**Background**
A systems integrator supplies reconnaissance teams that search industrial sites for chemical, biological, radiological and nuclear hazards. It needs a six-rotor survey drone that maps a site and measures gas and radiation while the crew stays outside. The sensor fit differs between customers and will change from batch to batch. The drone travels upright in a van and is prepared by one person.

**Goals**
- Carry 5.4 kg of payload: mapping sensor, camera, computers, radio, and gas and radiation detectors.
- Take off at no more than 17.7 kg.
- Hover for 0.43 h (about 26 minutes) with that payload.
- Unfold, fold and change batteries without tools.
- No way of plugging in the batteries may short or reverse them.
- Offer a control on the outside that stops the motors on the ground.

**Constraints**
- Ready to fly, at most 1.9 m across the turning propellers.
- Packed, it stands on a 700 × 700 mm floor under a 900 mm shelf.
- At least 250 mm free under the lowest sensor, for rubble and tall grass.
- A firm level landing at 1 m/s, taken as 750 N up each leg, does no damage. A hard level landing at 2 m/s should leave no permanent bend.
- Works in drizzle.
- 30 a year. This is a premium product: performance comes before price, but a change of sensors must not mean new tooling.
- Processes and suppliers are open.

The designer's answer:

**What the brief asks of the structure**

1. **Loads.** 17.7 kg weighs 174 N, so each rotor holds 29 N in hover. I design the arms for an estimated peak of 80 N per rotor. A 2 m/s landing brings ½ × 17.7 × 2² = 35 J, or about 38 J with the sink of the legs.

**Six discs inside 1.9 m**

2. **Propellers of 559 mm.** Ideal hover power falls as diameter grows. With 457 mm propellers the flight would shrink to about 26 × 457/559 = 21 minutes.

3. **Corner arms at 45°, side motors inverted.** A regular hexagon on these 380 mm arms leaves less than 25 mm between neighbouring tips. Stretched to the 1.9 m limit it gains clearance, but its arms grow by about 90 mm and would reach the ground when folded, so the legs and their bending load would grow too. I spread the corner arms instead. That leaves about 170 mm between tips across the nose. Corner and side motors are then 492 mm apart, so their discs overlap. Hanging the side motors upside down puts the overlapping discs about 85 mm apart in height. The overlap costs some efficiency.

4. **Direct-drive motors.** Hover takes about 2,000 W, or 333 W per motor. At an estimated 4,000 rpm (419 rad/s) that is at most 0.8 N·m, all of the motor's continuous rating. Climb and gusts use the 1.9 N·m peak. Each motor comes balanced with preloaded bearings.

**Arms that thrust holds shut**

5. **Fold downward.** Side arms swung level would run into the corner arms. Removable arms would mean unplugging leads on every trip. Folded down, the pods hang beside the legs, with over 15 mm left to the ground.

6. **Low pivot, high stop.** The pivot lies 26 mm below the arm's axis and the sleeve bears on the hinge block 12 to 22 mm above it. Peak thrust gives 80 N × 0.37 m = 30 N·m, so the stop carries 30/0.043 = about 700 N and the latch carries none of it. The latch only stops the arm from dropping.

7. **Braked fold.** Disc springs press two friction linings with 650 N. At a friction of 0.39, with mean radii of 5.3 and 4.2 mm on the two rubbing faces, that is 2.4 N·m, against about 2.6 N·m from the level arm. A released arm sinks slowly.

8. **Arm tube 35 × 0.8 mm, aluminium 6061-T6.** At the sleeve's mouth, 80 N × 323 mm on a section modulus of 718 mm³ gives 36 MPa. The tip bends about 1 mm. The bore takes the motor and lamp leads.

**A hub of two plates**

9. **Plates 48 mm apart.** Each hinge block sits between two 3 mm plates. Peak thrust becomes 32 N·m / 51 mm = 630 N in each plate, carried by two 3 mm dowels at 630/(2 × 3 × 3) = 35 MPa. I choose phenolic laminate because it insulates beside a 44.4 V board and does not screen aerials. Carbon sheet would be stiffer and stronger; I accept a softer hub.

**Legs as the landing spring**

10. **Legs 22 × 1 mm, 7075-T6, splayed 20°.** A brace ties each leg to the bay floor, leaving 299 mm below it. At 750 N, bending is 750 × sin 20° × 299 / 331 = 232 MPa. The push along the leg adds 11 MPa, which makes about half of yield. The skids, of the same alloy, are 22 × 0.8 mm.

**Batteries that cannot be crossed**

11. **Four packs, two strings.** Four packs of 22.2 V and 12 Ah hold 1,066 Wh. Six motors at 34 A draw 204 A, or 225 A when the packs sag to 40 V. That is at most 113 A per string against a pack's 140 A. Plus and minus connectors are shrouded and of opposite gender, and each string joins a near pack to a far one. No mix of plugs at one end makes a short, and the packs' leads are too short to reach the other end. The plugs are also the isolator.

12. **Packs slide out at both ends.** Hook-and-loop straps hold them and a pull loop draws them.

**Sensors above and below**

13. **Box on top, detector underneath.** The lidar needs the horizon, so it stands on the lid. The box rides on four rubber mounts. Gas cells sit on a PTFE manifold, which neither holds nor adds to the sample. The gamma module is under the bay and a separate probe is on one leg.

14. **Slots that forgive shrinkage.** Sintered tiers and lid can differ by 0.3%, or 0.9 mm over 300 mm. Their screws pass slots 1 mm longer than wide that point at the box's middle, so the flanks still centre each piece.

15. **Cables.** Arm leads run inside the tubes, with loops in the hub for the 25 mm that folding takes. The lid's cable enters through a raised grommet, and the cable way in the box floor has a rim against water.

**Making 30 a year**

- Hub, bay, deck and ring plates: routed laminate.
- Motor plates: laser-cut 7075, to spread the controller's heat. Peak thrust bends the neck at 80 × 54 / 33 = 130 MPa, a quarter of yield; stiffness and controller temperature are to be tested.
- Hinge blocks, sleeves, levers, clamps and leg sockets: milled 6061, anodised.
- Arm, leg and skid tubes and the mast rod: sawn stock.
- Hinge pins, propeller discs, lamp bezels and lenses, and mast fittings: turned.
- Gas manifold: milled PTFE. Lid plate and detector window: laser-cut.
- Latch springs: coiled stainless wire. Power and lamp boards: FR4 circuit boards.
- Shells, panels, braces, bay walls, box and detector housing: sintered PA12. A new sensor changes a file, not a mould.
- Bought: motors, propellers, controllers, packs, connectors, sensors, computers, rubber mounts and fasteners.

**Building and servicing it**

1. Fit hinge blocks, panels and leg sockets to the lower plate.
2. Hang the bay; add legs, braces and skids.
3. Fit the power board and close the hub.
4. Build each arm on the bench, pin it to its block, and tighten the lock nut until the arm just sinks.
5. Plug the arm leads in through the top plate's hatches.
6. Stack the box, fit lidar and camera to the lid from below, then close the box with it and add the mast.
7. Hang the detector and load the packs.
8. Test the motors without propellers, unplug the packs, then fit the propellers.

To replace an arm, the box must come off, because it covers the hatches and its mounting nuts are inside. I accept that for a low, compact stack.

**Check against the brief**

- Payload 5.4 kg: not shown. The listed sensors, computers and radio weigh only about 2.0 kg. Box, housings and wiring must be weighed, and room for any shortfall made by a lighter airframe.
- Take-off 17.7 kg: to be tested by weighing. The mass budget reaches 17.7 kg with box and detector aboard, so there is no margin and nothing more can be lifted. Weight added by the changes below must be saved elsewhere.
- Hover 0.43 h: 1,066 Wh × 0.8 / 2,000 W = 0.43 h; to be tested, since the power is an estimate and leaves the motors no margin on their continuous rating. An overheated motor can drop the craft, so the motors need a higher rating.
- Folding and battery change without tools: met, with thumb latches, hand-folded blades, straps and plugs.
- Preparation by one person: to be tested. Without packs the craft weighs 17.7 − 5.2 = 12.5 kg; where to grip it has to be worked out.
- Battery plugging: met by the connectors' shape and the short leads.
- Motor stop: not safely met. A button on the box cuts the motor outlets on the ground; in flight it is blocked. The way to it from the front passes between propeller tips about 170 mm apart, so with propellers turning the radio is the safer stop. The button must move to a stiff folding boom that ends beyond the tips; its length and packing have to be worked out. It is normally open, so a broken lead would disable it unnoticed: the lead must be monitored.
- Span 1.9 m: met, 1.71 m.
- Packed size: met, 607 × 600 mm and 808 mm high.
- Ground clearance 250 mm: met, 290 mm under the inlet filter.
- Landing at 1 m/s: not met, because of the lower hub plate. The leg tube holds at 243 MPa; the nylon skid tees, the braces, their bolts in the laminate and the arm latches are to be tested. At 4 × 750 / 174 = 17 times its weight, an arm pulls its latch with 17 × 2.6 / 0.058 = about 760 N. The lower hub plate is too weak: each leg socket twists it with 730 N × 34.5 mm = 25 N·m. Even over a 100 mm width that is 25,000 × 6 / (100 × 3²) = 167 MPa, above the laminate's 100 to 150 MPa, so metal must back the sockets, in a size worked out for the hard landing, which may bend the legs to yield and so double this twist.
- Landing at 2 m/s: not met on these figures. Held rigidly at its brace, a leg stores about 5 J before yield, against 9.5 J needed. Flex above the brace adds at most 3 J, which is still at least 1.5 J short. The skids need rinsable closed-cell foam sleeves, left out beneath the folded side pods, that take at least 9.5 − 5 = 4.5 J per leg, in a thickness found by drop tests.
- Drizzle: to be tested. Pods and box have open vents, so the craft cannot be hosed down for decontamination. Residue could harm whoever folds it, so the electronics must be sealed for rinsing and their cooling worked out anew.
- 30 a year without moulds: met.
- Cost: not costed.

Two sensor limits remain. The camera and its post hide about 19° of the lidar's view, so a trial survey must show whether turning the craft fills the gap, and the effect of rotor wash on the gas reading must be tested.

None of these changes is in the model that follows yet. Every one must be built in and tested before the drone is released.

design.py (build123d, millimetres) builds the pieces and their assembly, and ends with product, the parts list, where each made piece names the folder of its shop programs. Its other words: bodies: what moves as one, the first standing still; joins: how the copies of a body hold; joints: a tree, each at 0 in the pose drawn; stops: copies that meet at the end of a range; springs: their two ends; cables: drawn only; order: each copy with the way it comes from, and how far; show: about six seconds of the product at work; yearly: how many are made in a year; spec: the ratings, loads, sizes and flows of such a product; drives: what moves each axis; tools: tool points with their payload; balances: it walks, flies, swims or balances. Part 1 of 4:

FILE: design.py
"""Six-rotor CBRN survey drone: folding carrier, autonomy box with lidar, and a gas and radiation detector underneath."""

import functools
import math

from build123d import *


# ---------------------------------------------------------------- fasteners
CLEAR = {3: 3.4, 4: 4.5}  # clearance holes, ISO 273
PITCH = {3: 0.5, 4: 0.7, 6: 1}
PILOT = {2.9: 2.3, 3.5: 2.8}  # holes for thread-forming screws in nylon
DOWEL_PRESS = 0.02  # holes for m6 dowels are reamed this much under size
PRINT_PLAY = 0.4  # a sintered hole over what goes into it
TUBE_PLAY = 0.15  # a milled seat over a drawn tube; the pinch screws take it up
INSERT_L = 4  # brass insert M3, in a hole of 4

# ---------------------------------------------------------------- hub
HUB_Z = 487  # arm axes at the hinge faces
HUB_GAP = 48
HUB_T = 3
HUB_FLOOR = HUB_Z - HUB_GAP / 2
HUB_UNDER = HUB_FLOOR - HUB_T
HUB_ROOF = HUB_Z + HUB_GAP / 2
HUB_TOP = HUB_ROOF + HUB_T
HUB_END = (62, 205)  # corner of the flat end
CORNER_HINGE = (101, 181)
SIDE_HINGE = 193
CORNER_ANGLE = 45
PANEL_T = 2.5
PANEL_SET = 0.8  # panels stand back from the plates' edge
PANEL_BOSS = 8
END_SCREW = (52, 199)
SIDE_SCREW = 68  # from the middle of a side panel: close to the blocks, whose lift the panels carry as shear webs
SIDE_VENT = 25
SOCKET_X = 19
SOCKET_Z = (9, -12)  # plus and minus, from the arm axes
SOCKET_D = 16
SOCKET_L = 14
SOCKET_NUT = (19, 3)  # across flats, height
SOCKET_FLANGE = (18, 2)
BULLET = (7, 13)  # contact: diameter, depth of engagement
PLUS_NOSE = 11  # insulates the pack's female plus contact
MINUS_SHROUD = (9.8, 11.8)  # bore and outside, round the pack's male minus contact; neither pole enters the other or its socket
BULLET_PLAY = 0.2
BULLET_SUNK = 2  # every contact stands so far behind its insulation
PLUGS = ((20, 19), (15, 9))  # boots of plus and minus: diameter, length
CABLE_WAY = (0, 52)  # up through hub, box floor and deck
CABLE_WAY_D = 44
DETECTOR_WAY = (0, 80)
FLOOR_GROMMET = (8, 11, 4)  # hole, flange, cable
GROMMET_LIP = 0.8  # the barb that springs out behind the panel
RANGER_AT = (121, 5)  # it looks down past the edge of the bay floor
RANGER_WAY = (RANGER_AT[0], RANGER_AT[1] + 54)
BOARD = (150, 160, 2)  # power board
BOARD_Y = -15
BOARD_HOLES = [(x, y) for x in (-68, 68) for y in (-58, 73)]
BOARD_R = 5
BOARD_HOLE = 3.2
BOARD_POST = 10
BOARD_IN = [(0, -4), (0, 34)]  # plus and minus terminals
STUD_PITCH = 16  # two studs to a terminal, one for each string of packs
STUD_PINS = (5, 2.54, 1.475)  # a square of press-fit pins under each: to a row, pitch, hole
OUTLET_X = 67.5
OUTLET_PITCH = 36
BOARD_OUT = [(s * OUTLET_X, row * OUTLET_PITCH - BOARD_Y) for s, row in ((1, 1), (-1, 1), (-1, -1), (1, -1), (1, 0), (-1, 0))]  # lying XT60, one to an arm
BOARD_SIGNAL = [(x, y - OUTLET_PITCH / 2) for x, y in BOARD_OUT]  # throttle, telemetry and lamp, one to an arm
BOARD_AUX = {"converter": (-36, 72), "controller": (0, 60), "backup": (-19, 60), "detector": (0, 73), "rangefinder": (22, 73), "stop": (18, 60)}
XT60 = (15.5, 8.2, 7.2)  # width, height, pitch
XT60_NOSE = (13.6, 6.2, 7.6, 7.6)  # width, height, from the pins, length
XT60_PLUG = 21  # with its sheath
XT60_PIN = 3.5
XT_HOLE = 2.7
XT30_PITCH = 5
BOARD_Z = HUB_FLOOR + BOARD_POST
BOARD_POSTS = [(x, y + BOARD_Y) for x, y in BOARD_HOLES]

# ---------------------------------------------------------------- folding hinge; x runs outward from the block's stop face
DIHEDRAL = 6
FOLD = 90
BLOCK_W = 46
BLOCK_D = 24
BLOCK_BORE = 30  # cable way
BLOCK_POCKET = (22, 27)  # level and upright channel that leave four posts between the plates
LIP_T = 7
LIP_TOP = 35
LIP_EDGE = 1
LIP_LEAD = 3  # chamfer that the hook rides up
TONGUE = (24, -46, 8.5)  # width, lower end and root radius of the folded arm's stop
BLOCK_SCREWS = [(-13, y) for y in (-17.5, 17.5)]
BLOCK_DOWELS = [(-20.5, y) for _, y in BLOCK_SCREWS]  # they place the block and take its shear into both plates
DOWEL_HOLE = 3.1
BLOCK_THREAD = 9
PIVOT = (8, -26)
PIVOT_D = 6
PIN_D = PIVOT_D - 0.03
EAR_R = 7
EAR_ROUND = 6
EAR_T = 8
HEEL = (15, 18)  # its pad meets the tongue so far from the pivot
STOP_FACE = (12, 0.5)  # the sleeve bears on the block above this height, and stands back so far below it
STRIP_W = 18  # knuckle, pinch lugs and lever ears of the sleeve
BUSH = (6, 8, 8)  # bore, outside, length
# The fold is braked: disc springs draw the pin's shoulder, through one ear, on to the knuckle, and that on to the other ear.
# 650 N on two linings gives about 2.4 N m; the level arm weighs 2.6 N m, so it sinks slowly when let go and stays where it is folded.
LINING = (6.2, 14, 1)  # bore, outside, thickness
GRIP = STRIP_W + 2 * LINING[2]
FORK = (-GRIP / 2, GRIP / 2 + 0.4)
PIN_BARREL = (11, 9)  # diameter, length
PIN_HEAD = (18, 2)
PIN_FLAT = PIVOT[0] - 0.2  # lies by the block's face, so that the pin can't turn
WASHER = (6.4, 12, 1.6)  # ISO 7089 M6
DISC_SPRING = (6.2, 12.5, 0.7, 1)  # bore, outside, thickness, free height: DIN 2093 A
DISC_FITTED = 0.78
DISC_COUNT = 3
PIN_TIP = -40.5
PIN_THREAD = 10.5
TUBE_D = 35
TUBE_WALL = 0.8
TUBE_SEAT = TUBE_D + TUBE_PLAY
SLEEVE_D = 39
SLEEVE_L = 57
SLEEVE_FLOOR = 8
SLEEVE_WAY = 28
SLEEVE_ROOT = 6.2  # blend between barrel and strip
SLEEVE_RIDGE = 21.5
LUG_BLEND = 3.2
PINCH_X = (33, 50.5)
PINCH_Z = -25
PINCH_R = 5.5
SLIT = 1.5
SAW_D = 50
SLIT_START = (38, -39)  # centre of the slitting saw at the slit's closed end
KEY_X = 49  # dowel that clocks the tube
KEY_D = 3
KEY_L = 8
KEY_HOLE = 3.3
LATCH = (13, 33)
LATCH_PIN = 4
LATCH_EAR = 11
LATCH_OPEN = 15
LEVER_W = 9
LEVER_GAP = 9.4
LEVER_BOSS = 8.5
LEVER_TAIL = 39
LEVER_HEEL = 8  # ahead of the pin; it rests on the sleeve and keeps the spring pressed when the arm is folded
HOOK_PLAY = 0.35
HOOK_DEPTH = 4.5
HOOK_CLEAR = 0.4  # over the lip
SPRING_X = 17  # from the latch pin
SPRING = (6.5, 0.8, 15.5, 20.5)  # outside, wire, fitted length, free length: 12 N shut, 23 N open
SPRING_SEAT = (7, 2.5, 4)  # diameter, depth in the sleeve and in the lever

# ---------------------------------------------------------------- arm and pod; the pod's z is the motor axis, 0 on the tube's axis
ARM_L = 380
TUBE_END = -48
TUBE_L = ARM_L + TUBE_END - SLEEVE_FLOOR
POD_GAP = 45
POD_T = 2
POD_IN = POD_GAP / 2
POD_OUT = POD_IN + POD_T
POD_R = 48.5
POD_NOSE = 51
POD_WALL = 2
POD_NECK = (-96, 26)
POD_BOSSES = [(x, s * y) for x, y in ((44, 17), (-25, 36)) for s in (-1, 1)]
VENT = (5, 24, 10.5)  # width, height, spacing
VENT_ANGLE = 72
CLAMP_X = (-54, -90)
CLAMP = (7, 50)
CLAMP_GAP = 1
CLAMP_BOLT = 21
ESC_X = -36  # speed controller
ESC = (22, 44, 12)
ESC_HOLES = [(0, -17), (0, 17)]

# bought outrunner 6215, 170 rpm/V
STATOR = (62, 24, 6, 21)  # outside, bore, from z, to z
STATOR_TEETH = 24
MAGNETS = 28
AIR_GAP = 0.5
BELL_D = 75
BELL_BORE = 72
BELL_SKIRT = 4
BELL_CEILING = 28
BELL_RIM = 30
BELL_CROWN = 33
BELL_VENT = (26, 13, 6)  # radius, diameter, count
WAIST_D = 29
STANDOFF = (7, 20, 5)  # across flats, length, stud: four carry the motor and let air under it
BASE_Z = STANDOFF[1] - POD_IN
BASE_FOOT = (44, 5.5)
BASE_TOP = 27.5
BASE_CIRCLE = 35  # four M4
SHAFT_D = 8
SHAFT_HEAD = (10, 30.5, 50)  # diameter, from z, to z
PROP_D = 559
PROP_PITCH = 183
PROP_SEAT = 38
PROP_HUB = 10
PROP_PIVOT = 24  # the blades fold for packing, on pins under the disc
PROP_ROOT = (18, 6, 5)  # diameter, thickness, pin
BLADE_FOLD = 90
PROP_CIRCLE = 20  # four M3
DISC = (66, 4)
DISC_SINK = 2
DISC_BORE = SHAFT_HEAD[0] + 0.1
DISC_COUNTERBORE = 6.2
BLADE = [(26, 14, 5.2), (36, 16, 5.2), (55, 32, 5), (80, 50, 4.6), (120, 52, 4), (170, 44, 3.2), (220, 33, 2.3), (258, 22, 1.5), (273, 14, 1.1), (PROP_D / 2, 5, 0.6)]  # radius, chord, thickness
ROOT_TWIST = (0, 0, 10, 19)  # the root flattens into the hub

BEZEL = (43, 10, 3)  # diameter, length, floor
BEZEL_ROOM = 36
LENS = (39, 7, 22, 2.5)  # diameter, from z, to z, wall
LAMP_BOARD = (34, 1.6)
LAMP_WAY = 6
LAMP_SPIGOT = 9  # locates the bezel and lines the leads' way
BEZEL_BORE = LAMP_SPIGOT + 0.3
LAMP_PLUG = (0, 10)
LAMP_SCREWS = [(-12, 0), (12, 0)]

# ---------------------------------------------------------------- landing gear; a leg's z runs up its axis, 0 under the hub plate
LEG_TOP = (127, 104)
SPLAY = 20
LEG_D = 22
LEG_WALL = 1
SKID_WALL = 0.8
LEG_SEAT_D = LEG_D + TUBE_PLAY
COLLAR_D = 29
CAP = (28, 30, 4)  # diameter, length, end
CAP_BORE = 21.4
SKID_Z = CAP[0] / 2
SKID_L = 600 - 2 * CAP[2]
LEG_RUN = (HUB_UNDER - SKID_Z) / math.cos(math.radians(SPLAY))
SKID_X = LEG_TOP[0] + LEG_RUN * math.sin(math.radians(SPLAY))
LEG_SEAT = -17
LEG_L = round(LEG_RUN + LEG_SEAT - 13)
LEG_SOCKET_L = 52
LEG_SCREW_Y = 8.5
LEG_LUG = (-18.5, -45, 5, 12)  # x, z, radius, width
LEG_FLAT = -15
LEG_SLIT_START = (-33, -41)
BRACE_Z = (-122, -176)  # sleeve that carries the bay floor
BRACE_BOLT = 133
BRACE_W = 18
BRACE_PINCH = (-19, -152)
TEE_L = 52
TEE_PINCH = (-18, 45)
PROBE = (229, 334, 15, 16, 66)  # x, z, lean, diameter, length

# ---------------------------------------------------------------- battery bay and belly
BAY_Y = -50
BAY = (96, 232)  # half width, length
BAY_FLOOR = 346
FLOOR_T = 3
FLOOR_UNDER = BAY_FLOOR - FLOOR_T
BAY_H = HUB_UNDER - BAY_FLOOR
BAY_FRAME = 10
BAY_SCREWS = (-85, 0, 85)
BAY_SCREW_X = BAY[0] - BAY_FRAME / 2
BAY_SLOT = (8, 80, 18)  # width, height, spacing
BAY_SLOTS = [s * (20 + k * BAY_SLOT[2]) for k in range(4) for s in (-1, 1)]
DIVIDER = (5, 4)  # spine, cross wall
DIVIDER_PEGS = (-90, 90)
PACK = (82, BAY[1] / 2 - DIVIDER[1] / 2, 104)
PACK_X = (DIVIDER[0] / 2 + BAY[0] - BAY_FRAME) / 2
PULL_LOOP = (36, 14, 10, 35)  # width, webbing, reach, height
RAIL = (66, PACK[2] + 2.2)  # inner edge and underside
RAIL_FOAM = (10, 60, 3)  # squeezed by a quarter, it takes up the packs' tolerance; they slide on its slip facing
STRAP = (25, 1.5, 42)  # width, thickness, reach along the wall
STRAP_Z = 403
STRAP_SCREW = 30
BELLY = (182, 200, 46)
BELLY_WALL = 2.2
BELLY_LUG = 7
BELLY_Z = FLOOR_UNDER - BELLY[2]
BELLY_IN = BELLY_Z + BELLY_WALL
BELLY_LUGS = [(x, y) for x in (-100, 100) for y in (-80, 80)]
DOOR = (158, 38, 2)
MANIFOLD_AT = (0, 52)
MANIFOLD = (148, 24, 14)
MANIFOLD_FEET = [(-23, -8.5), (23, 8.5)]
MANIFOLD_PILOT = 12
CHANNEL = (6, 5)  # diameter, height
GAS_PORT = (7, 1)  # M7 x 1, as on pneumatic fittings
ELBOW = (9, 8, 4.8, 12.5)  # body, thread's length, tail's diameter and reach
ANALYSER_POSTS = [(x, y) for x in (-46, 0, 46) for y in (-16.5, 16.5)]
ANALYSER = (140, 42, 1.6)
ANALYSER_PLUGS = (-58, -23, 23, 58)
INLET_X = MANIFOLD[0] / 2 + 5
CELL = (20, 16.5, 23, 6)  # diameter, height, spacing, count: 4-series electrochemical cells
CELL_X = [(k - (CELL[3] - 1) / 2) * CELL[2] for k in range(CELL[3])]
CELL_BORE = CELL[0] + 0.4
CELL_SEAT = 9.5
CELL_WELL = (12, 2.5)  # diameter, floor
CELL_PINS = (13.5, 1.6, 3)  # circle, diameter, length
CELL_RING = (13, 19.4, 4, 2.7)  # foam gasket: bore, outside, free and squeezed height; about 8 N each
ANALYSER_Z = CELL_SEAT + CELL_RING[3] + CELL[1] + CELL_PINS[2]
EXHAUST = (-72, -76)
PROBE_WAY = (60, 325)

# ---------------------------------------------------------------- autonomy box: six-sided, widest a little behind the side arms
BOX = [(91, -113), (150, 55), (45, 202)]
BOX_R = 9
BOX_WALL = 2
BOX_Z = HUB_TOP + 3
DECK_Z = 573
DECK_T = 2
DECK_TOP = DECK_Z + DECK_T
LID_Z = 646
LID_TOP = 661
LID_T = 3
BOX_IN = BOX_Z + BOX_WALL
BUFFER = (15, 15, 1.5, 10)  # diameter, height, plates, studs
BUFFERS = [(s * x, y) for x, y in ((62, -72), (48, 140)) for s in (-1, 1)]
TIER_SCREWS = [(s * x, y) for x, y in ((50, -106), (104, 107)) for s in (-1, 1)]
TIER_PEGS = [(-118.5, -16), (118.5, -16)]
TIER_LUG = 4
LID_SCREWS = [(0, -106)] + [(s * x, y) for x, y in ((85, -106), (141.5, 53.5), (41, 195)) for s in (-1, 1)]
LID_SEAT = LID_Z + 6
LID_COUNTERBORE = 6.5  # DIN 974, M3
BOX_MIDDLE = (BOX[0][1] + BOX[2][1]) / 2
SHRINK_PLAY = 1  # tiers and lid shrink unlike by up to 0.3%, so their screws and pegs pass slots this much longer than wide
DECK_CLEAR = 3.6  # the tier screws pass the deck, ISO 273 coarse
WINDOW = (20, 23)
FRONT_WINDOW = 27
SIDE_WINDOW = 122  # along the right wall
PORT = (48, 599, 16)
BUTTON = (-65, 559)
RECEIVER_AT = (-6, 542)
RECEIVER = (72, 42, 16)
RECEIVER_EARS = [(-40, -14), (40, 19)]
FAN_Z = 612
FAN_WALL = 5
FAN = (40, 10, 32, 37.4, 21)  # side, depth, hole pitch, duct, hub
FAN_SCREWS = [(x, y) for x in (-FAN[2] / 2, FAN[2] / 2) for y in (-FAN[2] / 2, FAN[2] / 2)]
LID_PLATE = (152, 182, 1)
LID_PLATE_Y = -7
LID_PLATE_BREAK = 0.3  # chamfer on the edge that a hand meets
LID_WAY = (36, 40)  # off the line of the hub's cable way
LID_GROMMET = (16, 21, 4)  # hole, flange, cable
LID_TURRET = (26, 22, 2.5, 1.5)  # outside, inside, height, top
WAY_RIM = 6  # keeps water on the box's floor out of the cable way
LIDAR_Y = 143
LIDAR = (112, 96, 107)  # base, window, cap
LIDAR_Z = (25, 64, 80, 98)  # tops of base, window, cap, fins
LIDAR_HOLES = [(x, y) for x in (-28, 28) for y in (-28, 28)]
LIDAR_PEGS = [(-36, 0), (36, 0)]
CAMERA_AT = (-65, 0)
CAMERA_POST = (18, 50, 66)
CAMERA_Z = 43
CAMERA = (29, 12, 8)  # side, depth, sunk
CAMERA_HOLES = (-10, 10)
MICRO_B = (12.2, 1.8, 5)  # shell of a USB 3 Micro-B plug
MICRO_B_GRIP = (15, 8, 14)
POST_SCREWS = (-16, 16)
MAST_AT = (48, 24, 568)  # along the right wall, out from it, height
MAST_LEAN = 6
MAST_D = 5
MAST_ROD = (15, 204)  # from z, length
MAST_FOOT = (44, 3, 43)
MAST_HEAD = (44, 207, 224)
FOOT_SCREWS = (-16, 16)
SHELF = (47, 72, 12)
SHELF_SCREWS = [(-24, -8), (23, -32)]
GNSS = (88, 15)
GNSS_WAY = (116, 549)
TIE_Z = 131
WHIP_AT = (40, 563)
SPARE_PORT_AT = (14, 614)  # along the left wall, height
CLIP_AT = (-86, -40)
FC_AT = (0, -22)
FC = (56, 90, 17)
PAD = (15, 5)

# bought electronics: centre, size, tapped M3 holes underneath
UNITS = {
    "Airframe computer": ((-82, 27, BOX_IN), (62, 92, 26), [(-24, -38), (24, 38)]),
    "Converter": ((82, 25, BOX_IN), (58, 74, 24), [(-22, -30), (22, 30)]),
    "Autonomy computer": ((0, -36, DECK_TOP), (116, 112, 46), [(x, y) for x in (-47, 47) for y in (-45, 45)]),
    "Network switch": ((-88, 30, DECK_TOP), (52, 62, 20), [(-19, -24), (19, 24)]),
    "Mesh radio": ((88, 30, DECK_TOP), (48, 62, 18), [(-17, -24), (17, 24)]),
    "Inertial unit": ((0, 135, DECK_TOP), (40, 40, 22), [(-15, -15), (15, 15)]),
    "Interface box": ((8, -45, LID_TOP), (84, 80, 31), [(x, y) for x in (-34, 34) for y in (-32, 32)]),
    "Pump": ((-72, -26, BELLY_IN), (22, 48, 16), [(0, -16), (0, 16)]),
    "Gamma detector": ((32, -48, BELLY_IN), (80, 40, 32), [(-32, -13), (32, 13)]),
    "Rangefinder": ((*RANGER_AT, HUB_UNDER), (18, 26, 28), [(0, -8), (0, 8)]),
}
UNIT_THREAD = 7
INTERFACE_PORTS = (-16, 6, 26)

LOW = (Align.CENTER, Align.CENTER, Align.MIN)
FLIP = Rot(180, 0, 0)


# ================================================================ modelling helpers
def sin(degrees):
    return math.sin(math.radians(degrees))


def cos(degrees):
    return math.cos(math.radians(degrees))


def turned_by(point, degrees):
    return (point[0] * cos(degrees) - point[1] * sin(degrees), point[0] * sin(degrees) + point[1] * cos(degrees))


def circle_of(diameter, count, start=45):
    return [turned_by((diameter / 2, 0), start + 360 * k / count) for k in range(count)]


def on_arm(x, z):
    """A point of the level hinge block, seen from the rising arm."""
    return turned_by((x, z), -DIHEDRAL)


def mirrored(half):
    """The right half of an outline, from -y to +y, closed by its mirror image."""
    return [*half, *[(-p[0], *p[1:]) for p in half[::-1]]]


def rod(d, a, b, mode=Mode.ADD):
    """A cylinder from a to b."""
    way = Vector(b) - Vector(a)
    with Locations(Plane(a, z_dir=way).location):
        Cylinder(d / 2, way.length, align=LOW, mode=mode)


def hole(d, a, b):
    rod(d, a, b, Mode.SUBTRACT)


def posts(d, points, z0, z1, mode=Mode.ADD):
    with Locations(*[(x, y, min(z0, z1)) for x, y in points]):
        Cylinder(d / 2, abs(z1 - z0), align=LOW, mode=mode)


def holes(d, points, z0, z1):
    posts(d, points, z0, z1, Mode.SUBTRACT)


def slab(xs, ys, zs, mode=Mode.ADD):
    with Locations((sum(xs) / 2, sum(ys) / 2, sum(zs) / 2)):
        Box(*(abs(b - a) for a, b in (xs, ys, zs)), mode=mode)


def face_of(corners):
    """A face from corners, each one point or the three points of an arc, joined by straight lines."""
    edges = [Edge.make_three_point_arc(*c) for c in corners if len(c) == 3]
    edges += [Edge.make_line(a[-1], b[0]) for a, b in zip(corners, corners[1:] + corners[:1]) if (a[-1] - b[0]).length > 1e-6]
    face = Face(Wire.combine(edges)[0])
    return face if face.normal_at().Z > 0 else -face


def rounded(points):
    """A polygon of (x, y) or (x, y, corner radius)."""
    corners = []
    for before, here, after in zip(points[-1:] + points[:-1], points, points[1:] + points[:1]):
        p, r = Vector(*here[:2]), here[2] if len(here) > 2 else 0
        a, b = (Vector(*before[:2]) - p).normalized(), (Vector(*after[:2]) - p).normalized()
        half = math.acos(max(-1, min(1, a.dot(b)))) / 2
        corners.append([p + a * r / math.tan(half), p + (a + b).normalized() * (r / math.sin(half) - r), p + b * r / math.tan(half)] if r else [p])
    return face_of(corners)


def belted(circles):
    """The outline that runs anticlockwise round circles (x, y, r) on their tangents; a negative r is a hollow corner."""
    normals = []
    for (x0, y0, r0), (x1, y1, r1) in zip(circles, circles[1:] + circles[:1]):
        normals.append(math.degrees(math.atan2(y1 - y0, x1 - x0) - math.acos((r0 - r1) / math.hypot(x1 - x0, y1 - y0))))
    corners = []
    for (x, y, r), start, end in zip(circles, normals[-1:] + normals[:-1], normals):
        sweep = (end - start) % 360 if r > 0 else -((start - end) % 360)
        corners.append([Vector(x + r * cos(start + sweep * f), y + r * sin(start + sweep * f)) for f in ((0, 0.5, 1) if r else (0,))])
    return face_of(corners)


def barrel_section(radius, width, low, high, blend):
    """A round barrel with a blended strip that reaches from low to high along y."""
    w, y = width / 2, math.sqrt((radius + blend) ** 2 - (width / 2 + blend) ** 2)
    with BuildSketch() as section:
        Circle(radius)
        with Locations((0, (low + high) / 2)):
            Rectangle(width, high - low)
        fillet([v for v in section.vertices() if abs(abs(v.X) - w) < 0.01 and abs(v.Y) < y], blend)
    return section.sketch


# ================================================================ frames
STATIONS = [Pos(sx * CORNER_HINGE[0], sy * CORNER_HINGE[1], HUB_Z) * Rot(0, 0, CORNER_ANGLE + 90 * k) for k, (sx, sy) in enumerate(((1, 1), (-1, 1), (-1, -1), (1, -1)))]
STATIONS += [Rot(0, 0, a) * Pos(SIDE_HINGE, 0, HUB_Z) for a in (0, 180)]
ARMS = [s * Rot(0, -DIHEDRAL, 0) for s in STATIONS]
PODS = [a * Pos(ARM_L, 0, 0) * (FLIP if k >= 4 else Pos()) for k, a in enumerate(ARMS)]  # the side motors hang upside down
BLADE_ANGLES = (-25, 65, -25, 65, -20, 70)
ROTORS = [p * Rot(0, 0, a) for p, a in zip(PODS, BLADE_ANGLES)]
SPINS = (1, -1, -1, 1, -1, 1)  # anticlockwise is 1, seen from above
LAMPS = [p * Pos(POD_NOSE, 0, 0) * Rot(0, 90, 0) for p in PODS[:4]]
LEGS = [Rot(0, 0, a) * Pos(LEG_TOP[0], s * LEG_TOP[1], HUB_UNDER) * Rot(0, -SPLAY, 0) for a in (0, 180) for s in (1, -1)]
ENDS = [Rot(0, 0, a) * Pos(0, 0, HUB_Z) for a in (0, 180)]
BAY_ENDS = [Pos(0, BAY_Y, BAY_FLOOR) * Rot(0, 0, a) for a in (0, 180)]


def spot(frame, x=0, y=0, z=0):
    return tuple(round(c, 3) for c in (frame * Pos(x, y, z)).position)


def way(frame, x=0, y=0, z=1):
    return tuple(round(c, 6) for c in ((frame * Pos(x, y, z)).position - frame.position).normalized())


def box_wall(k, along, z):
    """A frame on the outside of the box's right wall (0) or far right wall (1): x outward, y along it."""
    (x0, y0), (x1, y1) = BOX[k], BOX[k + 1]
    return Pos(x0, y0, z) * Rot(0, 0, math.degrees(math.atan2(y1 - y0, x1 - x0)) - 90) * Pos(0, along, 0)


PLATE_EDGE = -LIP_T - 0.3
HUB_CORNERS = [spot(STATIONS[k], PLATE_EDGE, s * (BLOCK_W / 2 + 0.3))[:2] for k, s in ((4, 1), (0, -1), (0, 1))]
SIDE_L = math.dist(*HUB_CORNERS[:2])
SIDE = Plane(((Vector(HUB_CORNERS[0]) + Vector(HUB_CORNERS[1])) / 2 + Vector(0, 0, HUB_Z)), Vector(HUB_CORNERS[0]) - Vector(HUB_CORNERS[1]), (0, 0, 1)).location
SIDES = [Pos(0, 0, HUB_Z) * Rot(*turn) * Pos(0, 0, -HUB_Z) * SIDE for turn in ((0, 0, 0), (0, 0, 180), (180, 0, 0), (0, 180, 0))]
SIDE_BOSS_Y = -PANEL_SET - PANEL_BOSS / 2 - 1
PANEL_HOLES = [spot(e, s * END_SCREW[0], END_SCREW[1])[:2] for e in ENDS for s in (-1, 1)] + [spot(f, s * SIDE_SCREW, SIDE_BOSS_Y)[:2] for f in SIDES for s in (-1, 1)]
BLOCK_HOLES = [spot(s, *p)[:2] for s in STATIONS for p in BLOCK_SCREWS]
DOWEL_HOLES = [spot(s, *p)[:2] for s in STATIONS for p in BLOCK_DOWELS]
LEG_HOLES = [spot(leg, 0, s * LEG_SCREW_Y)[:2] for leg in LEGS for s in (-1, 1)]
BAY_HOLES = [spot(e, BAY_SCREW_X, y)[:2] for e in BAY_ENDS for y in BAY_SCREWS]
BRACE_HOLES = [(x, y) for x in (-BRACE_BOLT, BRACE_BOLT) for y in (-LEG_TOP[1], LEG_TOP[1])]
PEG_HOLES = [(0, BAY_Y + y) for y in DIVIDER_PEGS]
ARM_PIVOT, ARM_LATCH = on_arm(*PIVOT), on_arm(*LATCH)
SPRING_FOOT = (ARM_LATCH[0] + SPRING_X, 0, SLEEVE_RIDGE - SPRING_SEAT[1])
SHELF_FRAME = box_wall(0, MAST_AT[0], MAST_AT[2])
MAST_LOCAL = Pos(MAST_AT[1], 0, 0) * Rot(0, -MAST_LEAN, 0)
MAST = SHELF_FRAME * MAST_LOCAL
WHIP = box_wall(1, *WHIP_AT)
SPARE_PORT = Pos(0, 0, SPARE_PORT_AT[1]) * Rot(0, 180, 0) * box_wall(0, SPARE_PORT_AT[0], 0)
OUTLETS = [Pos(x, y + BOARD_Y, BOARD_Z + BOARD[2]) * Rot(0, 0, 0 if x > 0 else 180) for x, y in BOARD_OUT]
FRONT = Pos(0, BOX[0][1], 0) * Rot(90, 0, 0)  # on the box's near wall: x right, y up, z outward
FAN_FRAME = Pos(0, BOX[2][1] - FAN_WALL, FAN_Z) * Rot(90, 0, 0)
LIDAR_FRAME = Pos(0, LIDAR_Y, LID_TOP)
POST_FRAME = Pos(*CAMERA_AT, LID_TOP)
CAMERA_FRAME = POST_FRAME * Pos(CAMERA[2] - CAMERA_POST[0] / 2, 0, CAMERA_Z) * Rot(0, -90, 0)
MANIFOLD_FRAME = Pos(*MANIFOLD_AT, BELLY_IN)
INLET, OUTLET = (MANIFOLD_FRAME * turn * Pos(MANIFOLD[0] / 2, 0, CHANNEL[1]) * Rot(roll, 0, 0) for turn, roll in ((Pos(), 0), (Rot(0, 0, 180), 90)))
PROBE_FRAME = Pos(PROBE[0], LEG_TOP[1], PROBE[1]) * Rot(0, PROBE[2], 0)
DOOR_FRAME = Pos(0, -BELLY[1] / 2 + DOOR[2], BELLY_Z + BELLY[2] / 2 + 1) * Rot(90, 0, 0)


def unit_holes(*names):
    return [(UNITS[n][0][0] + x, UNITS[n][0][1] + y) for n in names for x, y in UNITS[n][2]]


TIER_UNITS = ("Airframe computer", "Converter")
DECK_UNITS = ("Autonomy computer", "Network switch", "Mesh radio", "Inertial unit")
BELLY_UNITS = ("Pump", "Gamma detector")
LID_HOLES = unit_holes("Interface box") + [(x, LIDAR_Y + y) for x, y in LIDAR_HOLES]
POST_HOLES = [(CAMERA_AT[0], CAMERA_AT[1] + y) for y in POST_SCREWS]
MANIFOLD_HOLES = [(MANIFOLD_AT[0] + x, MANIFOLD_AT[1] + y) for x, y in MANIFOLD_FEET]
ANALYSER_HOLES = [(MANIFOLD_AT[0] + x, MANIFOLD_AT[1] + y) for x, y in ANALYSER_POSTS]


# ================================================================ hub
def hub_outline():
    quarter = [(*p, 3) for p in HUB_CORNERS] + [(*HUB_END, 8)]
    return rounded(mirrored([(x, -y, r) for x, y, r in quarter[::-1]] + quarter))


def make_hub_bottom_plate():
    with BuildPart() as plate:
        extrude(hub_outline(), HUB_T)
        holes(CLEAR[4], BLOCK_HOLES + LEG_HOLES + PEG_HOLES, 0, HUB_T)
        holes(CLEAR[3], PANEL_HOLES + BOARD_POSTS + unit_holes("Rangefinder"), 0, HUB_T)
        holes(DOWEL_HOLE, DOWEL_HOLES, 0, HUB_T)
        holes(4, BAY_HOLES, 0, HUB_T)
        holes(12, [DETECTOR_WAY, RANGER_WAY], 0, HUB_T)
        with BuildSketch():  # air for the power board
            with GridLocations(70, 50, 2, 2):
                RectangleRounded(54, 36, 10)
            with Locations((0, -5)), GridLocations(84, 230, 2, 2):
                RectangleRounded(54, 64, 14)
        extrude(amount=HUB_T, mode=Mode.SUBTRACT)
    return plate.part


def make_hub_top_plate():
    with BuildPart() as plate:
        extrude(hub_outline(), HUB_T)
        holes(CLEAR[4], BLOCK_HOLES + BUFFERS, 0, HUB_T)
        holes(CLEAR[3], PANEL_HOLES, 0, HUB_T)
        holes(DOWEL_HOLE, DOWEL_HOLES, 0, HUB_T)
        holes(CABLE_WAY_D, [CABLE_WAY], 0, HUB_T)
        with BuildSketch():  # hatches over the arms' plugs and the battery studs, and lightening holes
            with Locations((-82, 0), (82, 0)):
                RectangleRounded(52, 116, 14)
            with Locations((0, -41)):
                RectangleRounded(76, 112, 15)
            with Locations((0, 132)):
                RectangleRounded(56, 70, 14)
            with Locations((-70, 94), (70, 94)):
                RectangleRounded(52, 40, 14)
        extrude(amount=HUB_T, mode=Mode.SUBTRACT)
    return plate.part


def make_end_panel():
    face_y, half = HUB_END[1] - PANEL_SET, HUB_GAP / 2
    tip = Vector(HUB_CORNERS[2]) + Vector(-1, -1).normalized() * PANEL_SET
    back = tip + Vector(-1, -1).normalized() * PANEL_T
    bosses = [(s * END_SCREW[0], END_SCREW[1]) for s in (-1, 1)]
    with BuildPart() as panel:
        extrude(rounded(mirrored([(HUB_END[0] - 1, face_y - PANEL_T, 5), (back.X, back.Y), (tip.X, tip.Y), (HUB_END[0], face_y, 8)])), half, both=True)
        posts(PANEL_BOSS, bosses, -half, half)
        slab((-1.5, 1.5), (face_y - 1, face_y + 0.6), (-half, half))  # rib between the two packs' sockets
        for x in (-SOCKET_X, SOCKET_X):
            for z in SOCKET_Z:
                rod(SOCKET_D + 4.4, (x, face_y, z), (x, face_y - SOCKET_L, z))
                hole(SOCKET_D + PRINT_PLAY, (x, face_y, z), (x, face_y - SOCKET_L, z))
        holes(PILOT[2.9], bosses, half, half - 12)
        holes(PILOT[2.9], bosses, -half, 12 - half)
    return panel.part


def make_side_panel():
    half, end, outer, inner = HUB_GAP / 2, SIDE_L / 2 - 1, -PANEL_SET, -PANEL_SET - PANEL_T
    bosses = [(s * SIDE_SCREW, SIDE_BOSS_Y) for s in (-1, 1)]
    with BuildPart() as panel:
        extrude(rounded(mirrored([(end - PANEL_T * 0.6, inner), (end, outer)])), half, both=True)
        posts(PANEL_BOSS, bosses, -half, half)
        rod(20, (-SIDE_VENT, inner, 0), (-SIDE_VENT, 0, 0))
        hole(14, (-SIDE_VENT, inner, 0), (-SIDE_VENT, 0, 0))
        holes(PILOT[2.9], bosses, half, half - 12)
        holes(PILOT[2.9], bosses, -half, 12 - half)
    return panel.part


def make_power_board():
    with BuildPart() as board:
        with BuildSketch():
            RectangleRounded(*BOARD[:2], BOARD_R)
        extrude(amount=BOARD[2])
        holes(BOARD_HOLE, BOARD_HOLES, 0, BOARD[2])
        with BuildSketch():
            with Locations(*BOARD_IN), GridLocations(STUD_PITCH, 0, 2, 1), GridLocations(STUD_PINS[1], STUD_PINS[1], STUD_PINS[0], STUD_PINS[0]):
                Circle(STUD_PINS[2] / 2)
            with Locations(*BOARD_OUT), GridLocations(0, XT60[2], 1, 2):
                Circle(XT_HOLE / 2)
            with Locations(BOARD_AUX["converter"]), GridLocations(XT30_PITCH, 0, 2, 1):
                Circle(XT_HOLE / 2)
        extrude(amount=BOARD[2], mode=Mode.SUBTRACT)
    return board.part


def xt60_section(width, high):
    """Two chamfered corners key the pair."""
    y, low, top = width / 2, (XT60[1] - high) / 2, (XT60[1] + high) / 2
    return rounded([(-y, low + 2), (2 - y, low), (y, low), (y, top), (2 - y, top), (-y, top - 2)])


def make_motor_socket():
    """XT60PW-F, lying on the board with its nose along x; the live side is the female one."""
    width, high, start, length = XT60_NOSE
    with BuildPart() as socket:
        slab((-2, start), (-XT60[0] / 2, XT60[0] / 2), (0, XT60[1]))
        with BuildSketch(Plane.YZ.offset(start)):
            add(xt60_section(width, high))
            with Locations((0, XT60[1] / 2)), GridLocations(XT60[2], 0, 2, 1):
                Circle(XT60_PIN / 2, mode=Mode.SUBTRACT)
        extrude(amount=length)
    return socket.part


def make_motor_plug():
    width, high, start, length = XT60_NOSE
    with BuildPart() as plug:
        with BuildSketch(Plane.YZ.offset(start)):
            add(xt60_section(*XT60[:2]))
        extrude(amount=XT60_PLUG)
        with BuildSketch(Plane.YZ.offset(start)):
            add(xt60_section(width + 0.1, high + 0.1))
            with Locations((0, XT60[1] / 2)), GridLocations(XT60[2], 0, 2, 1):
                Circle(XT60_PIN / 2, mode=Mode.SUBTRACT)
        extrude(amount=length + 0.2, mode=Mode.SUBTRACT)
    return plug.part


# ================================================================ folding hinge
def make_hinge_block():
    half, w, low, high = HUB_GAP / 2, BLOCK_W / 2, PIVOT[1] - EAR_R, PIVOT[1] + EAR_R
    nose, (tongue, end, root) = PIVOT[0] + EAR_R, TONGUE
    with BuildPart() as block:
        with BuildSketch(Plane.XZ):  # the upper lip is the latch's catch
            add(rounded([(-BLOCK_D, -half), (-LIP_T, -half), (-LIP_T, low), (0, low), (0, LIP_TOP - LIP_LEAD), (-LIP_LEAD, LIP_TOP),
                         (LIP_EDGE - LIP_T, LIP_TOP), (-LIP_T, LIP_TOP - LIP_EDGE), (-LIP_T, half), (-BLOCK_D, half)]))
        extrude(amount=w, both=True)
        with BuildSketch(Plane.YZ):
            add(rounded(mirrored([(tongue / 2, end, 4), (tongue / 2, low, root), (w, low), (w, -half)])))
        extrude(amount=-LIP_T)
        with BuildSketch(Plane.XZ.offset(-FORK[0]), Plane.XZ.offset(-FORK[1] - EAR_T)):
            add(rounded([(0, low), (nose, low, EAR_ROUND), (nose, high, EAR_ROUND), (0, high)]))
        extrude(amount=EAR_T)
        hole(BLOCK_BORE, (-LIP_T, 0, 0), (0, 0, 0))
        slab((-BLOCK_D, -LIP_T), (-w, w), (-BLOCK_POCKET[0] / 2, BLOCK_POCKET[0] / 2), Mode.SUBTRACT)
        slab((-BLOCK_D, -LIP_T), (-BLOCK_POCKET[1] / 2, BLOCK_POCKET[1] / 2), (-half, half), Mode.SUBTRACT)
        chamfer(block.edges().filter_by(GeomType.CIRCLE).filter_by(lambda e: abs(e.radius - BLOCK_BORE / 2) < 0.01), 1)
        hole(PIVOT_D, (PIVOT[0], -w, PIVOT[1]), (PIVOT[0], 0, PIVOT[1]))
        hole(PIN_BARREL[0], (PIVOT[0], 0, PIVOT[1]), (PIVOT[0], w, PIVOT[1]))
        for s in (-1, 1):
            holes(4, BLOCK_SCREWS, s * half, s * (half - BLOCK_THREAD))
            holes(4 - PITCH[4], BLOCK_SCREWS, s * half, s * (half - BLOCK_THREAD - 2))
            holes(KEY_D - DOWEL_PRESS, BLOCK_DOWELS, s * half, s * (half + HUB_T - KEY_L))
    return block.part


def sleeve_side():
    """The sleeve from the side: knuckle with its heel, two pinch lugs, ridge, the lever's ears and the relieved stop face."""
    heel, rail, (bears, back) = PIVOT[1] - PIVOT[0], -21 - LUG_BLEND, STOP_FACE
    return belted([(*ARM_PIVOT, EAR_R), (*on_arm(PIVOT[0] + HEEL[0], heel), 0), (*on_arm(PIVOT[0] + HEEL[1], heel + 1.5), 1.5), (PINCH_X[0] - 5.5, PINCH_Z - 8, -LUG_BLEND),
                   (PINCH_X[0], PINCH_Z, PINCH_R), (sum(PINCH_X) / 2, rail, -LUG_BLEND), (PINCH_X[1], PINCH_Z, PINCH_R), (SLEEVE_L, -21, 0), (SLEEVE_L, SLEEVE_RIDGE, 0),
                   (ARM_LATCH[0] + 14, SLEEVE_RIDGE + LUG_BLEND, -LUG_BLEND), (*ARM_LATCH, LATCH_EAR), (*on_arm(0, 22), 0), (*on_arm(0, bears), 0), (*on_arm(back, bears), 0), (*on_arm(back, -21), 0)])


def make_hinge_sleeve():
    w = STRIP_W / 2
    with BuildPart() as sleeve:
        with BuildSketch(Plane.YZ.offset(-5)):
            add(barrel_section(SLEEVE_D / 2, STRIP_W, -38, 45, SLEEVE_ROOT))
        extrude(amount=SLEEVE_L + 5)
        with BuildSketch(Plane.XZ):
            add(sleeve_side())
        extrude(amount=SLEEVE_D, both=True, mode=Mode.INTERSECT)
        hole(TUBE_SEAT, (SLEEVE_FLOOR, 0, 0), (SLEEVE_L, 0, 0))
        chamfer(sleeve.edges().filter_by(GeomType.CIRCLE).filter_by(lambda e: abs(e.radius - TUBE_SEAT / 2) < 0.01).group_by(Axis.X)[-1], 0.5)
        hole(SLEEVE_WAY, (-5, 0, 0), (SLEEVE_FLOOR, 0, 0))
        slab((-5, SLEEVE_L), (-LEVER_GAP / 2, LEVER_GAP / 2), (SLEEVE_RIDGE, 50), Mode.SUBTRACT)
        hole(BUSH[1], (ARM_PIVOT[0], -w, ARM_PIVOT[1]), (ARM_PIVOT[0], w, ARM_PIVOT[1]))
        hole(LATCH_PIN - DOWEL_PRESS, (ARM_LATCH[0], -w, ARM_LATCH[1]), (ARM_LATCH[0], w, ARM_LATCH[1]))
        for x in PINCH_X:
            hole(CLEAR[4], (x, w, PINCH_Z), (x, 0, PINCH_Z))
            hole(4, (x, 0, PINCH_Z), (x, -w, PINCH_Z))
        with BuildSketch(Plane.XZ):
            with Locations((SLIT_START[0] + 15, SLIT_START[1])):
                SlotCenterToCenter(30, SAW_D)
        extrude(amount=SLIT / 2, both=True, mode=Mode.SUBTRACT)
        holes(SPRING_SEAT[0], [SPRING_FOOT[:2]], SPRING_FOOT[2], SLEEVE_RIDGE)
        holes(KEY_D - DOWEL_PRESS, [(KEY_X, 0)], 0, SLEEVE_RIDGE)
    return sleeve.part


LEVER_SEAT = SPRING_FOOT[2] + SPRING[2] - ARM_LATCH[1]
LEVER_TIP = (SLEEVE_RIDGE - ARM_LATCH[1] + 2 + LEVER_TAIL * sin(LATCH_OPEN)) / cos(LATCH_OPEN)  # the tail meets the ridge when the hook is clear


def make_latch_lever():
    """Drawn flat about its pin, z through its width. The hook's face is level with the pin, so load does not open it; its ramp leans 55 degrees."""
    face, lip, under = -LATCH[0] - LIP_T - HOOK_PLAY, LIP_TOP - LATCH[1], LEVER_SEAT - SPRING_SEAT[2]
    neck, barb = lip + HOOK_CLEAR, lip - HOOK_DEPTH
    with BuildPart() as lever:
        with BuildSketch():
            add(belted([(0, 0, LEVER_BOSS), (12.5, under - 3, -3), (SPRING_X + 6, under + 3, 3), (LEVER_TAIL, LEVER_TIP, 2), (0, 0, LEVER_BOSS),
                        (*on_arm(face - 7.5, neck + 2.4), 2.5), (*on_arm(face - 1.5, barb), 0), (*on_arm(face, barb), 0),
                        (*on_arm(face + 1.6, neck - 1.6), -1.6), (*on_arm(-11, neck - 2), -2), (-LEVER_HEEL, SLEEVE_RIDGE - ARM_LATCH[1] + 2, 2)]))
            Circle(LATCH_PIN / 2 + 0.05, mode=Mode.SUBTRACT)
        extrude(amount=LEVER_W / 2, both=True)
        hole(SPRING_SEAT[0], (SPRING_X, under - 1, 0), (SPRING_X, LEVER_SEAT, 0))
    return lever.part


def make_hinge_pin():
    """Its origin is on the shoulder that presses the lining; the tip has an M6 thread."""
    r, barrel, head = PIN_D / 2, PIN_BARREL[0] / 2 - 0.02, PIN_HEAD[0] / 2
    neck, top, crest, run_out = PIN_BARREL[1], PIN_BARREL[1] + PIN_HEAD[1], PIVOT_D / 2, PIN_TIP + PIN_THREAD
    with BuildPart() as pin:
        with BuildSketch(Plane.XZ):
            add(rounded([(0, PIN_TIP), (crest - 0.6, PIN_TIP), (crest, PIN_TIP + 0.6), (crest, run_out), (r, run_out + 1), (r, 0),
                         (barrel - 0.3, 0), (barrel, 0.3), (barrel, neck), (head, neck), (head, top - 0.5), (head - 0.5, top), (0, top)]))
        revolve()
        slab((-head, -PIN_FLAT), (-head, head), (neck, top), Mode.SUBTRACT)
    return pin.part


def make_disc_spring():
    """Drawn free, about the middle of its height."""
    bore, outside, t, free = DISC_SPRING
    with BuildPart() as disc:
        with BuildSketch(Plane.XZ):
            add(rounded([(outside / 2, -free / 2), (outside / 2, t - free / 2), (bore / 2, free / 2), (bore / 2, free / 2 - t)]))
        revolve()
    return disc.part


def make_latch_spring():
    with BuildPart() as spring:
        Cylinder(SPRING[0] / 2, SPRING[2], align=LOW)
        Cylinder(SPRING[0] / 2 - SPRING[1], SPRING[2], align=LOW, mode=Mode.SUBTRACT)
    return spring.part


# ================================================================ arm and pod
TUBE_KEYS = (KEY_X - SLEEVE_FLOOR, ARM_L + CLAMP_X[1] - SLEEVE_FLOOR)


def make_arm_tube():
    with BuildPart() as tube:
        rod(TUBE_D, (0, 0, 0), (TUBE_L, 0, 0))
        hole(TUBE_D - 2 * TUBE_WALL, (0, 0, 0), (TUBE_L, 0, 0))
        holes(KEY_HOLE, [(TUBE_KEYS[0], 0)], 0, TUBE_D)
        holes(KEY_HOLE, [(TUBE_KEYS[1], 0)], -TUBE_D, TUBE_D)
    return tube.part


def make_tube_clamp():
    """One half of a clamp; the tube's axis is x."""
    with BuildPart() as clamp:
        with BuildSketch(Plane.YZ):
            add(rounded(mirrored([(CLAMP[1] / 2, CLAMP_GAP / 2), (CLAMP[1] / 2, POD_IN, 1)])))
            Circle(TUBE_D / 2, mode=Mode.SUBTRACT)
        extrude(amount=CLAMP[0] / 2, both=True)
        holes(CLEAR[3], [(0, -CLAMP_BOLT), (0, CLAMP_BOLT)], 0, POD_IN)
        holes(KEY_D - DOWEL_PRESS, [(0, 0)], 0, POD_IN)
    return clamp.part


CLAMP_HOLES = [(x, y) for x in CLAMP_X for y in (-CLAMP_BOLT, CLAMP_BOLT)]
BASE_HOLES = circle_of(BASE_CIRCLE, 4)
PROP_HOLES = circle_of(PROP_CIRCLE, 4)


def pod_outline(grow):
    half = [(POD_NOSE - 5, 17, 5 + grow), (0, 0, POD_R + grow), (-52, 21, 4 + grow)]
    return belted(half + [(x, -y, r) for x, y, r in half[::-1]])


def pod_plate_outline():
    half = [(POD_NOSE - 5, 17, 6), (0, 0, POD_R + 1), (-62, POD_NECK[1] + 15, -15), (POD_NECK[0] + 4, POD_NECK[1] - 4, 4)]
    with BuildSketch() as outline:
        add(belted(half + [(x, -y, r) for x, y, r in half[::-1]]))
        with Locations((sum(CLAMP_X) / 2, 0)):
            SlotOverall(24, 14, rotation=90, mode=Mode.SUBTRACT)
        with Locations(*POD_BOSSES, *CLAMP_HOLES):
            Circle(CLEAR[3] / 2, mode=Mode.SUBTRACT)
    return outline.sketch


def make_motor_plate():
    with BuildPart() as plate:
        extrude(pod_plate_outline(), POD_T)
        holes(BASE_CIRCLE - 12, [(0, 0)], 0, POD_T)
        holes(CLEAR[4], BASE_HOLES, 0, POD_T)
        holes(CLEAR[3], [(ESC_X + x, y) for x, y in ESC_HOLES], 0, POD_T)
        holes(18, [turned_by((33, 0), a) for a in (-90, -45, 0, 45, 90)], 0, POD_T)  # cooling air
    return plate.part


def make_ring_plate():
    with BuildPart() as plate:
        extrude(pod_plate_outline(), POD_T)
        holes(BELL_D + 4, [(0, 0)], 0, POD_T)
    return plate.part


def pod_shell(vent_angles):
    with BuildPart() as shell:
        with BuildSketch():
            add(pod_outline(0))
            add(pod_outline(-POD_WALL), mode=Mode.SUBTRACT)
        extrude(amount=POD_IN, both=True)
        slab((POD_NECK[0], CLAMP_X[0] + CLAMP[0] / 2 + 0.2), (-POD_R, POD_R), (-POD_IN, POD_IN), Mode.SUBTRACT)
        for angle in vent_angles:
            with BuildSketch(Plane.YZ.rotated((0, 0, angle)).offset(POD_R - 8)):
                with GridLocations(VENT[2], 0, 3, 1):
                    SlotOverall(VENT[1], VENT[0], rotation=90)
            extrude(amount=16, mode=Mode.SUBTRACT)
        posts(7.5, POD_BOSSES, -POD_IN, POD_IN)
        slab((POD_BOSSES[0][0], POD_NOSE - 1), (14.5, 19), (-POD_IN, POD_IN))
        slab((POD_BOSSES[0][0], POD_NOSE - 1), (-19, -14.5), (-POD_IN, POD_IN))
        holes(PILOT[2.9], POD_BOSSES, POD_IN, POD_IN - 11)
        holes(PILOT[2.9], POD_BOSSES, -POD_IN, 11 - POD_IN)
    return shell.part


def make_side_shell():
    return pod_shell((-VENT_ANGLE, 0, VENT_ANGLE))


def make_lamp_shell():
    with BuildPart() as shell:
        add(pod_shell((-VENT_ANGLE, VENT_ANGLE)))
        slab((POD_NOSE - 11, POD_NOSE - 1), (-5, 5), (-17, 17))  # pad for the lamp's screws
        rod(LAMP_SPIGOT, (POD_NOSE - 1, 0, 0), (POD_NOSE + BEZEL[2], 0, 0))
        hole(LAMP_WAY, (POD_NOSE - 11, 0, 0), (POD_NOSE + BEZEL[2], 0, 0))
        for z, _ in LAMP_SCREWS:
            hole(PILOT[2.9], (POD_NOSE - 11, 0, z), (POD_NOSE, 0, z))
    return shell.part


def make_lamp_bezel():
    r, top, floor = BEZEL[0] / 2, BEZEL[1], BEZEL[2]
    with BuildPart() as bezel:
        with BuildSketch(Plane.XZ):
            add(rounded([(BEZEL_BORE / 2, 0), (r, 0), (r, top - 0.8), (r - 0.8, top), (LENS[0] / 2, top), (LENS[0] / 2, LENS[1]), (BEZEL_ROOM / 2, LENS[1]), (BEZEL_ROOM / 2, floor), (BEZEL_BORE / 2, floor)]))
        revolve()
        holes(CLEAR[3], LAMP_SCREWS, 0, floor)
    return bezel.part


def make_lamp_lens():
    r, (_, low, top, wall) = LENS[0] / 2 - 0.04, LENS
    with BuildPart() as lens:
        with BuildSketch(Plane.XZ):
            add(rounded([(r - wall, low), (r, low), (r, top, 5), (0, top), (0, top - wall), (r - wall, top - wall, 3.2)]))
        revolve()
    return lens.part


def make_lamp_board():
    with BuildPart() as board:
        Cylinder(LAMP_BOARD[0] / 2, LAMP_BOARD[1], align=LOW)
        holes(LAMP_WAY, [(0, 0)], 0, LAMP_BOARD[1])
        holes(BOARD_HOLE, LAMP_SCREWS, 0, LAMP_BOARD[1])
    return board.part


def make_speed_controller():
    """Board between a heat-sink base with two tapped holes and its capacitors."""
    x, y = ESC[0] / 2, ESC[1] / 2
    with BuildPart() as esc:
        slab((-x, x), (-y, y), (0, 6))
        with Locations((0, 0, 6)), GridLocations(10, 7, 2, 6):
            Box(6, 5, 1, align=LOW)
        slab((-x, x), (-y, y), (7, 8.6))
        slab((-4, 4), (-4, 4), (8.6, 10))
        for s in (-1, 1):
            rod(7, (-x + 2, s * 17, ESC[2]), (x - 4, s * 17, ESC[2]))
        holes(3, ESC_HOLES, 0, 5)
    return esc.part

# ================================================================ motor and propeller
def make_motor_base():
    with BuildPart() as base:
        posts(BASE_FOOT[0], [(0, 0)], BASE_Z, BASE_Z + BASE_FOOT[1])
        chamfer(base.edges().filter_by(GeomType.CIRCLE), 0.5)
        posts(STATOR[1], [(0, 0)], BASE_Z, BASE_TOP)
        holes(SHAFT_D + 0.06, [(0, 0)], BASE_Z, BASE_TOP)
        holes(4, BASE_HOLES, BASE_Z, BASE_Z + BASE_FOOT[1])
    return base.part


def make_stator():
    outside, bore, z0, z1 = STATOR
    with BuildPart() as stator:
        with BuildSketch(Plane.XY.offset(z0)):
            Circle(outside / 2)
            Circle(outside / 2 - 1.5, mode=Mode.SUBTRACT)
            with PolarLocations(outside / 2, STATOR_TEETH, 180 / STATOR_TEETH):
                Rectangle(5, 1.6, mode=Mode.SUBTRACT)  # slot openings between the pole shoes
            Circle(18.5)
            Circle(bore / 2, mode=Mode.SUBTRACT)
        extrude(amount=z1 - z0)
        with BuildSketch(Plane.XY.offset(z0 - 2.5)):  # the coils
            with PolarLocations(0, STATOR_TEETH):
                Polygon((18, -2), (29.7, -2.8), (29.7, 2.8), (18, 2), align=None)
        extrude(amount=z1 - z0 + 5)
    return stator.part


def make_magnet_ring():
    outside, inside = BELL_BORE / 2, STATOR[0] / 2 + AIR_GAP
    with BuildPart() as ring:
        with BuildSketch(Plane.XY.offset(STATOR[2])):
            Circle(outside)
            Circle(outside - 1.5, mode=Mode.SUBTRACT)
            with PolarLocations(inside + 1.7, MAGNETS):
                Rectangle(3.4, 6)
        extrude(amount=STATOR[3] - STATOR[2])
    return ring.part


BELL_VENTS = circle_of(2 * BELL_VENT[0], BELL_VENT[2], 0)


def make_motor_bell():
    r, bore, waist, head, stem = BELL_D / 2, BELL_BORE / 2, WAIST_D / 2, SHAFT_HEAD[0] / 2, SHAFT_D / 2
    with BuildPart() as bell:
        with BuildSketch(Plane.XZ):
            add(rounded([(bore + 0.4, BELL_SKIRT), (r, BELL_SKIRT), (r, BELL_RIM, 2), (waist, BELL_CROWN, 4), (waist, PROP_SEAT), (head, PROP_SEAT), (head, SHAFT_HEAD[1]), (stem, SHAFT_HEAD[1]),
                         (stem, BASE_TOP), (head + 1, BASE_TOP), (head + 1, BELL_CEILING), (bore - 1, BELL_CEILING, 1), (bore - 1, STATOR[3]), (bore, STATOR[3]), (bore, BELL_SKIRT + 0.4)]))
        revolve()
        holes(BELL_VENT[1], BELL_VENTS, BELL_CEILING, PROP_SEAT)
        holes(3, PROP_HOLES, BELL_CEILING, PROP_SEAT)
    return bell.part


def make_motor_shaft():
    """Its head is the propeller's pilot; the retainer under the base takes the thrust of an upright motor."""
    head, neck, top = SHAFT_HEAD
    with BuildPart() as shaft:
        posts(head, [(0, 0)], neck, top)
        chamfer(shaft.edges().sort_by(Axis.Z)[-1], 0.5)
        posts(SHAFT_D, [(0, 0)], BASE_Z - 2, neck)
        posts(SHAFT_D + 4, [(0, 0)], BASE_Z - 2, BASE_Z - 0.05)
    return shaft.part


def make_motor_standoff():
    flats, length, stud = STANDOFF
    with BuildPart() as standoff:
        with BuildSketch():
            RegularPolygon(flats / 2, 6, major_radius=False)
        extrude(amount=length)
        posts(4, [(0, 0)], length, length + stud)
        holes(4, [(0, 0)], 0, BLOCK_THREAD)
    return standoff.part


def make_propeller_hub():
    """Of a 22 x 7.2 inch propeller: a 10 mm bore, four holes on a 20 mm circle, and a fork for each blade."""
    root, thick, pin = PROP_ROOT
    with BuildPart() as hub:
        with BuildSketch():
            SlotCenterToCenter(2 * PROP_PIVOT, root)
        extrude(amount=PROP_HUB / 2, both=True)
        Cylinder(PROP_PIVOT + root, thick, mode=Mode.SUBTRACT)
        Cylinder(WAIST_D / 2, PROP_HUB)
        posts(pin, [(-PROP_PIVOT, 0), (PROP_PIVOT, 0)], -thick / 2, thick / 2)
        holes(DISC_BORE, [(0, 0)], -PROP_HUB, PROP_HUB)
        holes(3.2, PROP_HOLES, -PROP_HUB, PROP_HUB)
    return hub.part


@functools.cache
def make_blade_ccw():
    """Drawn about the rotor's axis."""
    root, gap, pin = PROP_ROOT
    with BuildPart() as blade:
        for k, (r, chord, thick) in enumerate(BLADE):
            twist = ROOT_TWIST[k] if k < len(ROOT_TWIST) else math.degrees(math.atan(PROP_PITCH / (2 * math.pi * r)))
            camber = 0.03 * chord * (k > 2)
            foil = [(0.45, 0, 0), (0.36, 0.5, 0.38), (0.12, 1, 0.5), (-0.25, 0.75, 0.33), (-0.55, 0, 0.05), (-0.55, 0, -0.05), (-0.25, 0.75, -0.33), (0.12, 1, -0.5), (0.36, 0.5, -0.38)]
            points = [turned_by((x * chord, bend * camber + t * thick), twist) for x, bend, t in foil]
            with BuildSketch(Plane.YZ.offset(r)):
                with BuildLine():
                    Spline(*points[5:], *points[:5])
                    Line(points[4], points[5])
                make_face()
        loft()
        with Locations((PROP_PIVOT, 0, 0)):
            Cylinder(root / 2, gap - 0.04)
            Cylinder(pin / 2 + 0.03, gap, mode=Mode.SUBTRACT)
    return blade.part


def make_blade_cw():
    with BuildPart() as blade:
        add(make_blade_ccw())
        mirror(about=Plane.XZ, mode=Mode.REPLACE)
    return blade.part


def make_hub_disc():
    r, top, pilot = DISC[0] / 2, DISC[1], DISC_BORE / 2
    with BuildPart() as disc:
        with BuildSketch(Plane.XZ):
            add(rounded([(pilot, 0), (r, 0), (r, 1.8, 1), (16, top, 20), (pilot, top)]))
        revolve()
        holes(CLEAR[3], PROP_HOLES, 0, top)
        holes(DISC_COUNTERBORE, PROP_HOLES, top - DISC_SINK, top)
    return disc.part


# ================================================================ landing gear
def leg_socket_section():
    x, _, r, width = LEG_LUG
    return Rot(0, 0, -90) * barrel_section(COLLAR_D / 2, width, x - r - 1, 0, SLEEVE_ROOT)


def make_leg_socket():
    x, z, r, width = LEG_LUG
    reach = COLLAR_D / 2 + 2
    rise = math.tan(math.radians(SPLAY))
    with BuildPart() as socket:
        with BuildSketch(Plane.XY.offset(-LEG_SOCKET_L)):
            add(leg_socket_section())
        extrude(amount=LEG_SOCKET_L + 10)
        with BuildSketch(Plane.XZ):
            add(belted([(LEG_FLAT, -LEG_SOCKET_L, 0), (reach, -LEG_SOCKET_L, 0), (reach, -reach * rise, 0), (LEG_FLAT, -LEG_FLAT * rise, 0), (LEG_FLAT - LUG_BLEND, z + 9, -LUG_BLEND), (x, z, r)]))
        extrude(amount=COLLAR_D, both=True, mode=Mode.INTERSECT)
        holes(LEG_SEAT_D, [(0, 0)], -LEG_SOCKET_L, LEG_SEAT)
        chamfer(socket.edges().filter_by(GeomType.CIRCLE).filter_by(lambda e: abs(e.radius - LEG_SEAT_D / 2) < 0.01).group_by(Axis.Z)[0], 0.5)
        hole(CLEAR[4], (x, width / 2, z), (x, 0, z))
        hole(4, (x, 0, z), (x, -width / 2, z))
        with BuildSketch(Plane.XZ):
            with Locations((LEG_SLIT_START[0], LEG_SLIT_START[1] - 15)):
                SlotCenterToCenter(30, SAW_D, rotation=90)
        extrude(amount=SLIT / 2, both=True, mode=Mode.SUBTRACT)
        with Locations(Rot(0, SPLAY, 0)):
            holes(4, [(0, -LEG_SCREW_Y), (0, LEG_SCREW_Y)], 0, -BLOCK_THREAD)
            holes(4 - PITCH[4], [(0, -LEG_SCREW_Y), (0, LEG_SCREW_Y)], 0, -BLOCK_THREAD - 2)
    return socket.part
